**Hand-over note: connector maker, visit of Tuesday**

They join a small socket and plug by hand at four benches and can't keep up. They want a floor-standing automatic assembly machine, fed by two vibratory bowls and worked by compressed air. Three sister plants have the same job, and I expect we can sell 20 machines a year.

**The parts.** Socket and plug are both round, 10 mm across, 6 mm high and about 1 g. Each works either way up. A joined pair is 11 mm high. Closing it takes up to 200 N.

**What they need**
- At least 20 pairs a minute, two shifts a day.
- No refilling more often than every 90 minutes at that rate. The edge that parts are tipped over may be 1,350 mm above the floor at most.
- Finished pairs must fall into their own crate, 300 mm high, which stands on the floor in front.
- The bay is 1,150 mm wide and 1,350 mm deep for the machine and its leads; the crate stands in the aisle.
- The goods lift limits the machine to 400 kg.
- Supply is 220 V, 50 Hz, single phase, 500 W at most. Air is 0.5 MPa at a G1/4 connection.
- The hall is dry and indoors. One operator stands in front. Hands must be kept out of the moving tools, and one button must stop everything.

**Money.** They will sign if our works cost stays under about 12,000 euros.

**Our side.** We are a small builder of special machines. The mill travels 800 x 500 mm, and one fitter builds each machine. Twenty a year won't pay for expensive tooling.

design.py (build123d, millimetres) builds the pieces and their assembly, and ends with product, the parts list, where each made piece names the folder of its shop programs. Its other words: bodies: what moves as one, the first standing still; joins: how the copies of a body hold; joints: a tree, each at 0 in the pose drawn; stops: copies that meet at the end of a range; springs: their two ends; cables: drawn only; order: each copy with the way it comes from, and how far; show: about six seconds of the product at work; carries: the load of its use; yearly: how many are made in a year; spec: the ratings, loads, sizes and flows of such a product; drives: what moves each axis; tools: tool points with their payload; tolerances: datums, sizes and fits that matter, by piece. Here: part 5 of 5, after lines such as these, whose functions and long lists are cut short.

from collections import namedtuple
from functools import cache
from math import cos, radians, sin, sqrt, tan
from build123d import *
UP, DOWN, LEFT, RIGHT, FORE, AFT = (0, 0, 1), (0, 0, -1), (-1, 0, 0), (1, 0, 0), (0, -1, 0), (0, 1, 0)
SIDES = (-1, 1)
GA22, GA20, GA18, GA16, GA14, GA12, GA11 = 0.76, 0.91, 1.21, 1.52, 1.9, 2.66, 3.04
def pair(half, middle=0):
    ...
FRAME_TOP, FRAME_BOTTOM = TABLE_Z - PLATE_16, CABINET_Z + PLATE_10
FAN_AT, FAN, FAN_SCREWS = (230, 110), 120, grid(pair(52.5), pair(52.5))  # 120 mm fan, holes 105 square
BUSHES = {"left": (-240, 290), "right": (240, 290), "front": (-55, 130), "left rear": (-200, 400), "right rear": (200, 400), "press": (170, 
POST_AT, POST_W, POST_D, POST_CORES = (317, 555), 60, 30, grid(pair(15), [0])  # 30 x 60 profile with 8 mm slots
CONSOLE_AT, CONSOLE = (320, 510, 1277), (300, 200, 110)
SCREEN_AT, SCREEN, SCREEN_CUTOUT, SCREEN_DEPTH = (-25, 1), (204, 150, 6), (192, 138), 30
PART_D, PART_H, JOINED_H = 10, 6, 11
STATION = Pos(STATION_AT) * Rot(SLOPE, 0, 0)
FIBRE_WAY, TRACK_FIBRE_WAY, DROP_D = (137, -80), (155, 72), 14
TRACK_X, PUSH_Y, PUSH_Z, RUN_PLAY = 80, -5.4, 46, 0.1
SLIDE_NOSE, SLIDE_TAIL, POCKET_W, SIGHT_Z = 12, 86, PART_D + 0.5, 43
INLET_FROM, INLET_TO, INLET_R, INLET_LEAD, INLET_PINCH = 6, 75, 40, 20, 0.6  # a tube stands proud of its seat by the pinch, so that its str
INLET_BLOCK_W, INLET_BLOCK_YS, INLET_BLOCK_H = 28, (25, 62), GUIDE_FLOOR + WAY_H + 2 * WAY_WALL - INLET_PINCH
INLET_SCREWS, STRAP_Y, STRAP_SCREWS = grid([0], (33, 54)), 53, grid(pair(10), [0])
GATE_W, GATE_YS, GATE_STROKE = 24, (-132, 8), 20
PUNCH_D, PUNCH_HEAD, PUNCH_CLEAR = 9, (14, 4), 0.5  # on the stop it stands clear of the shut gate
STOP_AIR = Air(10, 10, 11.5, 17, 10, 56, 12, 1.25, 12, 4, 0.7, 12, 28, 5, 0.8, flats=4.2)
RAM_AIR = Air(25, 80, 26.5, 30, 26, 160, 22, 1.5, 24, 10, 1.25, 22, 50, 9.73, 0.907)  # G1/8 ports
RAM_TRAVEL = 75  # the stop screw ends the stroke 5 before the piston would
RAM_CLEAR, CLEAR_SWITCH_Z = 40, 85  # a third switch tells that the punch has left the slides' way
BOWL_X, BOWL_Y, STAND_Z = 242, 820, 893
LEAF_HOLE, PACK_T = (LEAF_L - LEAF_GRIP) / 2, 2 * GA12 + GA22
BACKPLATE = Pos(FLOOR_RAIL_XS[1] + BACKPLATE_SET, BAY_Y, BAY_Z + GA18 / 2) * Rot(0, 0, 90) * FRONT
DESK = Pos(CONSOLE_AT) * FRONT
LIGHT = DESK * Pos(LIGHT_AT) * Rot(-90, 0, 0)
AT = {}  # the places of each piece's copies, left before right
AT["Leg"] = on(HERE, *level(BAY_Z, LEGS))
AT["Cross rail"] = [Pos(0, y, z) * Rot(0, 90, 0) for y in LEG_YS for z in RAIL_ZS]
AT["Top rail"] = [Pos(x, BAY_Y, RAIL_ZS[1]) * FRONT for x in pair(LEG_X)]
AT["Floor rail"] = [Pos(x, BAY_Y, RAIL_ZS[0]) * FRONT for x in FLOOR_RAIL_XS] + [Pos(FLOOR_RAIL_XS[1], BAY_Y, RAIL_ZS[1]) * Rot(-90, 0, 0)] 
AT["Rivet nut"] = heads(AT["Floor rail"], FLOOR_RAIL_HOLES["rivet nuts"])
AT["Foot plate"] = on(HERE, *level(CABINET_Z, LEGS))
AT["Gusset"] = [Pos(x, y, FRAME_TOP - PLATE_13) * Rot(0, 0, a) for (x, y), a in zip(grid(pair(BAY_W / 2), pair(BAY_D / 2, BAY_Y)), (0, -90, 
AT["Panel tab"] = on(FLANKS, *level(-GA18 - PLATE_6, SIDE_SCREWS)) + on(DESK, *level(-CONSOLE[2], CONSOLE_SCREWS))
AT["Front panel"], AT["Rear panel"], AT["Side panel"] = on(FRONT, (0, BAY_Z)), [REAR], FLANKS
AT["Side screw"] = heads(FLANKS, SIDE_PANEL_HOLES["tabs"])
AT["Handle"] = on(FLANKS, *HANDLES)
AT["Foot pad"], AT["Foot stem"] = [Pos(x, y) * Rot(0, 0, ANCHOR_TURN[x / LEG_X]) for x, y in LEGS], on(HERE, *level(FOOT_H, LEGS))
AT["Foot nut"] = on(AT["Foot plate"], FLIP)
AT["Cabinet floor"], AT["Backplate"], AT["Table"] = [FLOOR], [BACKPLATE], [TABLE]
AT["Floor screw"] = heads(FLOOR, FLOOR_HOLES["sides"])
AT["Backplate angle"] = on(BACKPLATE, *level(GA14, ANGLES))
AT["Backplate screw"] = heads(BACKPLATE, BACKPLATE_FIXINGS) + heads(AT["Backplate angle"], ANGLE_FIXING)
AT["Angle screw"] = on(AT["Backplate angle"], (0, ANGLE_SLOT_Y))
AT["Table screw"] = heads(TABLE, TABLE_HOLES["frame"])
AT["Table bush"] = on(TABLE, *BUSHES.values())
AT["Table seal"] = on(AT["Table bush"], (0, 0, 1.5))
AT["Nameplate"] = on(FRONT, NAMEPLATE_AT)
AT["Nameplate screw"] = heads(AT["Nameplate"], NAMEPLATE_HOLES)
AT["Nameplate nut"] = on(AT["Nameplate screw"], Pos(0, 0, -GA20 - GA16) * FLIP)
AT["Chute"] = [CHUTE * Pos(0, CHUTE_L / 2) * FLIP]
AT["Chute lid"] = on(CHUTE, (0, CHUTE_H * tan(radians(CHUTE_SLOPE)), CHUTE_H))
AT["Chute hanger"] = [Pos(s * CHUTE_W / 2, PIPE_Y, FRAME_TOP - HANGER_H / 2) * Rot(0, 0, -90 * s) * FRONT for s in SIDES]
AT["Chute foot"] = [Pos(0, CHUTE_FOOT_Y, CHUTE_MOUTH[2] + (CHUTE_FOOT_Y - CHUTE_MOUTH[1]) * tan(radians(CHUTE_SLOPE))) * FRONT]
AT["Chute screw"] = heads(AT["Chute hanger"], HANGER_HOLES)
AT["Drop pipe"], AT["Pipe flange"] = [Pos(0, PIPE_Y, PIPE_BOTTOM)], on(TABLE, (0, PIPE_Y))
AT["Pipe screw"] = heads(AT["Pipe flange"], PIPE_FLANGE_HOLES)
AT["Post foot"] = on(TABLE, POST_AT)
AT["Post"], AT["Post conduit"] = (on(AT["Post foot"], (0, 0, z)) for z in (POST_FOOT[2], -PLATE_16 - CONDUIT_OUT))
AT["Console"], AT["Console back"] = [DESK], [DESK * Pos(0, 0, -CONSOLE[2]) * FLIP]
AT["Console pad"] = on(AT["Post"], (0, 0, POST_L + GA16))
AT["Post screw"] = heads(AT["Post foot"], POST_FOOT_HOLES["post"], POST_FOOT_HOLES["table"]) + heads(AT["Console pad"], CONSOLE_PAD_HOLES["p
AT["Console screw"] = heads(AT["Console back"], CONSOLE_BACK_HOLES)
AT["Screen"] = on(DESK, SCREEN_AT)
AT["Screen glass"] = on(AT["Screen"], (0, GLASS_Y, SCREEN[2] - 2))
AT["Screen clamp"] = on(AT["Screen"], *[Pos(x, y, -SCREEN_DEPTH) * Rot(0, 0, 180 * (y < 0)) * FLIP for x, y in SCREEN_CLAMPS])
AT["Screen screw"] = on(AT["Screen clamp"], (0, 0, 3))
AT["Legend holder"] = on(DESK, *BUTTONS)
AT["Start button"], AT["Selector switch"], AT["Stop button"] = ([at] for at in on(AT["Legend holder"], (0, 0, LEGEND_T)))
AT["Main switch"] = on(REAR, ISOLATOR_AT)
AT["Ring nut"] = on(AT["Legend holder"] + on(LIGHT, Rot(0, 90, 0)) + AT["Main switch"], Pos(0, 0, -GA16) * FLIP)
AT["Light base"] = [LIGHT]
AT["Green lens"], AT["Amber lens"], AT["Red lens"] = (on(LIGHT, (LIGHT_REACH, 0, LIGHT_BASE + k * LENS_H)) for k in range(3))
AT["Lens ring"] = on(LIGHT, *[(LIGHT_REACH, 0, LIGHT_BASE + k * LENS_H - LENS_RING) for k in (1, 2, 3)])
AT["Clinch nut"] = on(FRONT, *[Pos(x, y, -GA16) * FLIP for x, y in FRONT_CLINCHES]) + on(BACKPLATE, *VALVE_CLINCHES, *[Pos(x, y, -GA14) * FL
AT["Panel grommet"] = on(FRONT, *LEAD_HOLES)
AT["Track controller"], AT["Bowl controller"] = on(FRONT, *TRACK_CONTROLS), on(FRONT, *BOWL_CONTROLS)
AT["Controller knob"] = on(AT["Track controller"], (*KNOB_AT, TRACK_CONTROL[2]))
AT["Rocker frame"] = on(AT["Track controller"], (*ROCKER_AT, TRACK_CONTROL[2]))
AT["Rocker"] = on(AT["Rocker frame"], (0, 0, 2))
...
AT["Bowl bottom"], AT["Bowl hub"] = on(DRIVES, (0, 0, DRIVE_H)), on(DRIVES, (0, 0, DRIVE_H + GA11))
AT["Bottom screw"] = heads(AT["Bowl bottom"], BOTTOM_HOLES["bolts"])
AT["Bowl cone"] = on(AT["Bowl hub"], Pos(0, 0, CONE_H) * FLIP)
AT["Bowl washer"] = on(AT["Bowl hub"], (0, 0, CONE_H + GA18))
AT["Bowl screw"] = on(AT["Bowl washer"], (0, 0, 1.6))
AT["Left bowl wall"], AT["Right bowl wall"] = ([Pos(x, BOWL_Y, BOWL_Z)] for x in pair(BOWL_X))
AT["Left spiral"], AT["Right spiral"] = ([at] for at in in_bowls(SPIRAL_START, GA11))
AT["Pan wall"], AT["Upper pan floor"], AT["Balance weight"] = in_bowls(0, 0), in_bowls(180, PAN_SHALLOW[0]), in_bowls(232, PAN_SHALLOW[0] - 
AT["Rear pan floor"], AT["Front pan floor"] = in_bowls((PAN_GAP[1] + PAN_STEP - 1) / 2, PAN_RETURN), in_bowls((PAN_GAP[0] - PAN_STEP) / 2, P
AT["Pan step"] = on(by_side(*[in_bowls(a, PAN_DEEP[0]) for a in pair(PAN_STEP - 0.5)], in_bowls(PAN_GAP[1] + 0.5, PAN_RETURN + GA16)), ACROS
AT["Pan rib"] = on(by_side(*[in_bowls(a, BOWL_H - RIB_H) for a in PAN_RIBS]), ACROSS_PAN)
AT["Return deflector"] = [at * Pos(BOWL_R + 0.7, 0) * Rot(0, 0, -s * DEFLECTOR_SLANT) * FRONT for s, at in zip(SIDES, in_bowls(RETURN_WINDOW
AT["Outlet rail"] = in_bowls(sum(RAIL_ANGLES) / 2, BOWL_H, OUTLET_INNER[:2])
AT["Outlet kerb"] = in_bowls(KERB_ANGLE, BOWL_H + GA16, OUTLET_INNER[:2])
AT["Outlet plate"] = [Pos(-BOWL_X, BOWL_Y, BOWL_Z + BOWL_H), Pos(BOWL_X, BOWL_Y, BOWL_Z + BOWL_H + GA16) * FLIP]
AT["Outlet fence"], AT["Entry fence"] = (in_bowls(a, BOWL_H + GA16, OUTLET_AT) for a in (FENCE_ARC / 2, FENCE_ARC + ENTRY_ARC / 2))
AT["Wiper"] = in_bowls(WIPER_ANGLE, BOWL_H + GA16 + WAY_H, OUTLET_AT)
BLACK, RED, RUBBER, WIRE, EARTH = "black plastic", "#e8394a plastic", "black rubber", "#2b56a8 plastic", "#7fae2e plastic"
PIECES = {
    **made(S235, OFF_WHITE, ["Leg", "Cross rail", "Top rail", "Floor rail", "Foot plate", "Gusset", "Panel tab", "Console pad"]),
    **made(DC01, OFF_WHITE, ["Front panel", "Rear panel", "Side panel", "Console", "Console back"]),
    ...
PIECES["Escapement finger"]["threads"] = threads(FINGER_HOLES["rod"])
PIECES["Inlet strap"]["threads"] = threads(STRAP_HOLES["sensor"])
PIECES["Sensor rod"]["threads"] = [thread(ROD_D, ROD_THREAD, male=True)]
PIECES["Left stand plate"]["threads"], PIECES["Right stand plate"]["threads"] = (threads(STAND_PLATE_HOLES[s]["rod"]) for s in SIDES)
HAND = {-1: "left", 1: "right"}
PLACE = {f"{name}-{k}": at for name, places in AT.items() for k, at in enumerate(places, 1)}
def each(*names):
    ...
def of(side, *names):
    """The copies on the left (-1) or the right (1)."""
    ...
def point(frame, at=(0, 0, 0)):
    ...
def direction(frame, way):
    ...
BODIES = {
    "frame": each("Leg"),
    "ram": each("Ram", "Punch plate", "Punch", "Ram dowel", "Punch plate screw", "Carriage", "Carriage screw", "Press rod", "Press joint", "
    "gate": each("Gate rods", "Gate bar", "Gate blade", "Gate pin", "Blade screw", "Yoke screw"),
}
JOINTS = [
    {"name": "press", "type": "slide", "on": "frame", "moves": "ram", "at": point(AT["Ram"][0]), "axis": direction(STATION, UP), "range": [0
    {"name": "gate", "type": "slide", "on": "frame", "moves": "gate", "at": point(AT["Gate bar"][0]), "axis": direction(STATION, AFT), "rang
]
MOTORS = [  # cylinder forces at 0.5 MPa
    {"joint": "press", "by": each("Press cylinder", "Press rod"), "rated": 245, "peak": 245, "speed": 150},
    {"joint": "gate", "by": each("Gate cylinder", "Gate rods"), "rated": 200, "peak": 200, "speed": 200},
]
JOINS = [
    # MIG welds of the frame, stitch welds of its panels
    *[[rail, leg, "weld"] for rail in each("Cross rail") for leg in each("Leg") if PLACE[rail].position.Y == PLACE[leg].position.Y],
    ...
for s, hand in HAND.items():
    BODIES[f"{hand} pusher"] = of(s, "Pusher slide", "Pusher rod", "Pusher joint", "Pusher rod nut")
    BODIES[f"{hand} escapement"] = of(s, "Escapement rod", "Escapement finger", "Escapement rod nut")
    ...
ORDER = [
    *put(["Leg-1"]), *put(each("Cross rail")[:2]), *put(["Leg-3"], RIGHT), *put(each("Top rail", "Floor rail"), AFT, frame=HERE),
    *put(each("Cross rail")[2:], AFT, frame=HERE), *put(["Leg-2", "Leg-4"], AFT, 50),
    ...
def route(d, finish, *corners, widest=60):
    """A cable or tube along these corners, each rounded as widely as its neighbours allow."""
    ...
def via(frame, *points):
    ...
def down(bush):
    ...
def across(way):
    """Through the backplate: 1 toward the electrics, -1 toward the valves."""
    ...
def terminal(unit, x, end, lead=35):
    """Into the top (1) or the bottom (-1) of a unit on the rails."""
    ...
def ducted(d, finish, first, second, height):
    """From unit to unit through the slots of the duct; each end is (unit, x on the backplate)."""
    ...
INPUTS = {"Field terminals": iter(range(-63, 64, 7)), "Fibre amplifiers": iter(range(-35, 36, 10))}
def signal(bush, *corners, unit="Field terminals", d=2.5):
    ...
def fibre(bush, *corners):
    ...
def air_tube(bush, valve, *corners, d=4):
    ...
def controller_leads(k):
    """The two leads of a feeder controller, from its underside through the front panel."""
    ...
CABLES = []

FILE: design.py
for k, (s, hand) in enumerate(HAND.items()):
    def mirrored(*points):
        return via(STATION, *[(s * x, y, z) for x, y, z in points])

    for n in (0, 1):
        beside, behind = mirrored((266 + 5 * n, -58, 38), (264 + 5 * n, -72, -35)), mirrored((150 + 30 * n, 112, 50), (160 + 20 * n, 108, -30))
        CABLES += [
            air_tube(hand, AT["Pusher valve"][2 * k + n], *beside),
            air_tube(f"{hand} rear", AT["Escapement valve"][2 * k + n], *behind),
            signal(hand, *via(AT["Pusher switch"][2 * k + n], (12, 3.5 * s, 0), (12, 24 * s, 0)), *mirrored((266 + 5 * n, -52, 36), (264 + 5 * n, -66, -35))),
            signal(f"{hand} rear", *via(AT["Escapement switch"][2 * k + n], (STOP_AIR.barrel / 2 + 6, 0, 0), (30, 0, 0)), *mirrored((162 + 5 * n, 106, 40), (168 + 5 * n, 102, -30))),
        ]
    vibrator, magnet = controller_leads(k), controller_leads(k + 2)
    coil_lead = via(AT["Cover grommet"][k], (0, 0, -90.5), (0, 0, -20), (0, 0, 40))
    CABLES += [
        fibre(hand, *mirrored((TRACK_X, -41, SIGHT_Z + 4), (TRACK_X + 4, -38, 72), (130, -30, 74), (160, -55, 50), (*FIBRE_WAY, 22), (*FIBRE_WAY, -45))),
        fibre(f"{hand} rear", *mirrored((TRACK_X, STRAP_Y, INLET_BLOCK_H + INLET_PINCH + 16), (TRACK_X + 2, STRAP_Y + 2, 95), (120, 66, 80), (*TRACK_FIBRE_WAY, 22), (*TRACK_FIBRE_WAY, -45))),
        fibre("sensors", *via(AT["Queue sensor"][k], (0, 0, 13), (0, 0, 28), (-12 * s, 40, 28), (-12 * s, 40, -330))),
        fibre("left rear", *via((AT["Nest sensor"] + AT["Exit sensor"])[k], (4, 0, 3.5), (56 - 4 * k, 0, 3.5), (56 - 4 * k, 20 * k, 90)), *via(STATION, (-70, 112 - 6 * k, -50))),
        route(5, RUBBER, *vibrator[0], (130 + 70 * s, 200, 410), (s * 220, 380, 480), *down(f"{hand} rear")[::-1], *via(AT["Vibrator base"][k], (s * 70, 22, 55), (s * 18, 22, 55))),
        route(6, RUBBER, *magnet[0], (200 + 140 * s, 200, 390), (s * 300, BUSHES[f"{hand} bowl"][1] - 40, 450), *down(f"{hand} bowl")[::-1], (*BUSHES[f"{hand} bowl"], STAND_Z), *coil_lead[::-1]),
        route(2, EARTH, *via(AT["Earth lug"][3 + k], (0, 16, 3), (0, 30, 3), (0, 30, 40)), *via(AT["Cover grommet"][k], (0, 0, -62), (0, 0, -90.5))),
        *[route(5, RUBBER, *lead[1], (200, 220, 190), *terminal("Feeder terminals", x + 15 * k, -1, 55)) for lead, x in ((vibrator, -30), (magnet, 10))],
        air_tube("front", AT["Gate valve"][k], *via(STATION, (-56 + 8 * k, -225, 34), (-50 + 6 * k, -282, 18), (-50 + 6 * k, -280, -34))),
        signal("front", *via(GATE_SWITCHES[k], (-4, 0, 0), (-30, 0, 0)), *via(STATION, (-60 + 4 * k, -278, 14), (-60 + 4 * k, -276, -32))),
        air_tube("press", AT["Press valve"][k], *via(STATION, *[(-20, 8, 270)] * k, (20, 36 + 7 * k, 262), (46, 50 + 8 * k, 235), (42, 70 + 8 * k, 90), (50 + 8 * k, 114, -15), (110, 112, -60)), d=6),
        signal("press", *via(AT["Press switch"][k], (RAM_AIR.barrel / 2 + 6, 0, 0), (34, 0, 0)), *via(STATION, (-42 - 4 * k, -26, 238), (-46 - 4 * k, 84 + 4 * k, 190), (34, 84 + 4 * k, 110), (44, 108 + 4 * k, 10), (110, 104, -60))),
    ]
UP_THE_POST = [[(POST_AT[0], POST_AT[1] + y, z) for z in (FRAME_TOP - 70, FRAME_TOP - 10, CONSOLE_AT[2] - 88)] for y in pair(4.5)]  # the screen's lead, and 14 x 0.25 mm2 for the operators and the light
CABLES += [
    signal("press", *via(AT["Press switch"][2], (RAM_AIR.barrel / 2 + 6, 0, 0), (68, 0, 0)), *via(STATION, (0, 76, 190), (34, 78, 110), (44, 102, 10), (110, 104, -60))),
    route(4, BLACK, *via(STATION, (-24, 7, 382), (-24, 28, 382), (-36, 12, 320), (-28, -3, 285), (-28, -3, 254))),  # pilot line of the check
    route(8, BLACK, *via(AT["Air elbow"][1], (0, 0, -23), (0, 0, -120)), (-150, 150, 400), *via(AT["Dump valve"][0], (110, 0, 11), (20, 0, 11))),
    route(8, BLACK, *via(AT["Dump valve"][0], (-20, -8, 11), (-55, -8, 11))),
    route(8, RUBBER, *via(AT["Gland"][0], (0, -60, 70), (0, 0, 65), (0, 0, 26), (0, 0, -110)), *via(AT["Main switch"][0], (0, -3, -110), (0, -3, -46))),
    route(6, RUBBER, *via(AT["Main switch"][0], (0, 4, -46), (0, 4, -150)), *via(BACKPLATE, (290, -215, 60)), *terminal("Breaker", 0, -1, 50)),
    route(3, EARTH, *via(AT["Gland"][0], (0, -6, -20), (0, -6, -120)), *terminal("Earth terminals", -8, -1)),
    route(3, EARTH, *via(AT["Earth lug"][0], (0, 16, 3), (0, 130, 3)), *terminal("Earth terminals", 8, 1)),
    *[route(3, EARTH, *via(lug, (0, 16, 3), (0, 45, 3), (0, 45, 130)), *via(BACKPLATE, (262, -72, 60)), *terminal("Earth terminals", x, 1, 30)) for lug, x in zip(AT["Earth lug"][1:3], (0, -8))],
    ducted(5, RUBBER, ("Breaker", 140), ("Power supply", 100), 16),
    ducted(5, RUBBER, ("Breaker", 160), ("Contactor", -80), 24),
    ducted(5, RUBBER, ("Contactor", -100), ("Feeder terminals", -140), 16),
    route(3, WIRE, *terminal("Power supply", -10, -1)[::-1], *terminal("Fuse terminal", 8, -1, 50)),
    ducted(3, WIRE, ("Fuse terminal", 40), ("PLC", 80), 16),
    ducted(3, WIRE, ("Fuse terminal", 20), ("Safety relay", -20), 16),
    ducted(3, WIRE, ("Safety relay", -40), ("Contactor", -62), 18),
    ducted(4, WIRE, ("Safety relay", -2), ("PLC", 60), 32),
    ducted(3, EARTH, ("Earth terminals", 180), ("Feeder terminals", -200), 38),
    ducted(3, EARTH, ("Earth terminals", 220), ("Power supply", 80), 30),
    route(3, WIRE, *via(AT["Dump valve"][0], (-8, 0, 86), (-8, 0, 115)), *across(1), *terminal("Field terminals", next(INPUTS["Field terminals"]), 1)),
    ducted(6, WIRE, ("Field terminals", -40), ("PLC", 20), 22),
    ducted(4, WIRE, ("Fibre amplifiers", -180), ("Field terminals", -120), 22),
    ducted(4, WIRE, ("PLC", 140), ("Relays", 180), 22),
    ducted(4, WIRE, ("Relays", 200), ("Feeder terminals", -160), 30),
    route(6, WIRE, *terminal("PLC", -40, 1, 60)[::-1], *across(-1), *via(AT["Valve manifold"][0], (0, 75, 11), (0, 28, 11))),
    route(3, WIRE, *terminal("Safety relay", -12, -1)[::-1], *via(BACKPLATE, (-305, -228, 30), (-305, -100, -40)), *via(AT["Dump valve"][0], (0, -60, 42), (0, -13, 42))),
    *[route(2, colour, *terminal(unit, x, -1, 70)[::-1], *via(BACKPLATE, (330, -230, 20 + 4 * k)), *via(AT["Fan"][0], (6 * k, -110, -25), (6 * k, -FAN / 2, -25)))
      for k, (unit, x, colour) in enumerate((("Fuse terminal", -8, RED), ("Power supply", 18, WIRE)))],
    route(6, WIRE, *terminal("PLC", 30, 1, 50)[::-1], *UP_THE_POST[0], *via(AT["Screen"][0], (22, -60, -40.5), (10, -30, -85), (0, 20, -80), (0, 20, -SCREEN_DEPTH))),
    route(8, WIRE, *terminal("Field terminals", 56, 1, 50)[::-1], *UP_THE_POST[1], *via(DESK, (-3, -62, -49.5), (40, -50, -90)), *via(AT["Stop button"][0], (0, -3, -90), (0, -3, -46))),
    ducted(3, WIRE, ("Field terminals", -22), ("Safety relay", 0), 14),
    *[route(3, WIRE, *via(a, (0, 4, -46), (0, 4, -70)), *via(b, (0, -4, -70), (0, -4, -46))) for a, b in (AT["Stop button"] + AT["Selector switch"], AT["Selector switch"] + AT["Start button"])],
    route(4, WIRE, *via(AT["Start button"][0], (0, 4, -46), (0, 4, -90)), *via(LIGHT, (-70, 35, 0), (-60, 0, 0), (20, 0, 0))),
]

# One cycle takes 2.5 s (24 a minute): slides change 0.3, punch seats the socket 0.46, clears 0.23, slides change 0.3, punch seats the plug 0.43, presses 0.1,
# eases as the gate opens 0.1, knocks out 0.1, clears 0.27, valves 0.2. The gate shuts at the next change of the slides, once the exit sensor has seen the assembly pass.
SHAKE = [{f"{hand} {part}": way * 0.2 for hand in HAND.values() for part in ("bowl", "track")} for way in SIDES]
HOLD, RELEASE = ({f"{hand} escapement": stroke for hand in HAND.values()} for stroke in (STOP_AIR.stroke, 0))
ON_SOCKET, ON_PLUG = (height - PUNCH_CLEAR - RUN_PLAY for height in (PART_H, JOINED_H))
CYCLE = [
    ({"press": RAM_TRAVEL, **HOLD}, 0.7),
    ({"left pusher": TRACK_X}, 0.6),
    ({"press": ON_SOCKET, **RELEASE}, 0.7), ({"press": RAM_CLEAR, **HOLD}, 0.4),
    ({"press": RAM_TRAVEL, "left pusher": 0, "right pusher": TRACK_X}, 0.6),
    ({"press": ON_PLUG, **RELEASE}, 0.7), ({}, 0.2),
    ({"press": ON_PLUG + 5, "gate": GATE_STROKE}, 0.3), ({"press": 0}, 0.3), ({"press": RAM_CLEAR, **HOLD}, 0.4),
    ({"press": RAM_TRAVEL, "gate": 0, "right pusher": 0}, 0.6),
    ({"press": 0, **RELEASE}, 0.7),
]

product = {
    "name": "Two-bowl assembly machine",
    "yearly": 20,
    "pieces": PIECES,
    "bodies": BODIES,
    "joins": JOINS,
    "joints": JOINTS,
    "stops": [{"joint": "press", "at": 0, "between": ["Punch plate-1", "Stop screw-1"]},
              *[{"joint": f"{hand} pusher", "at": TRACK_X, "between": of(s, "Pusher slide") + each("Pusher guide")} for s, hand in HAND.items()]],
    "drives": MOTORS,
    "tools": [{"on": "Punch-1", "at": point(AT["Punch"][0]), "payload_kg": 0.02}, *[{"on": copy, "at": point(PLACE[copy]), "payload_kg": 0.02} for copy in each("Pusher slide")]],
    "springs": [{"copy": leaf, "from": ["frame", point(PLACE[leaf], (0, -LEAF_HOLE, GA12 / 2))], "to": [f"{hand} bowl", point(PLACE[leaf], (0, LEAF_HOLE, GA12 / 2))]} for s, hand in HAND.items() for leaf in of(s, "Leaf spring")],
    "tolerances": {"together": [["Bowl bottom", "Bowl carrier"]]},  # each bowl is dowelled to its own carrier
    "cables": CABLES,
    "order": ORDER,
    "show": [{"move": {**move, **SHAKE[k % 2]}, "seconds": seconds} for k, (move, seconds) in enumerate(CYCLE)],
    "carries": [{"on": [copy], "newtons": 30} for copy in each("Bowl cone")],
    # The station is open, with no guard: only the stop button protects a hand at the ram and the pushers
    "spec": {
        "grams": 315000,
        "volts": 220,
        "watts": 500,
        "loads": [{"on": "Gate blade-1", "newtons": 245, "way": direction(STATION, DOWN), "at": point(AT["Nest bush"][0])}],
    },
}
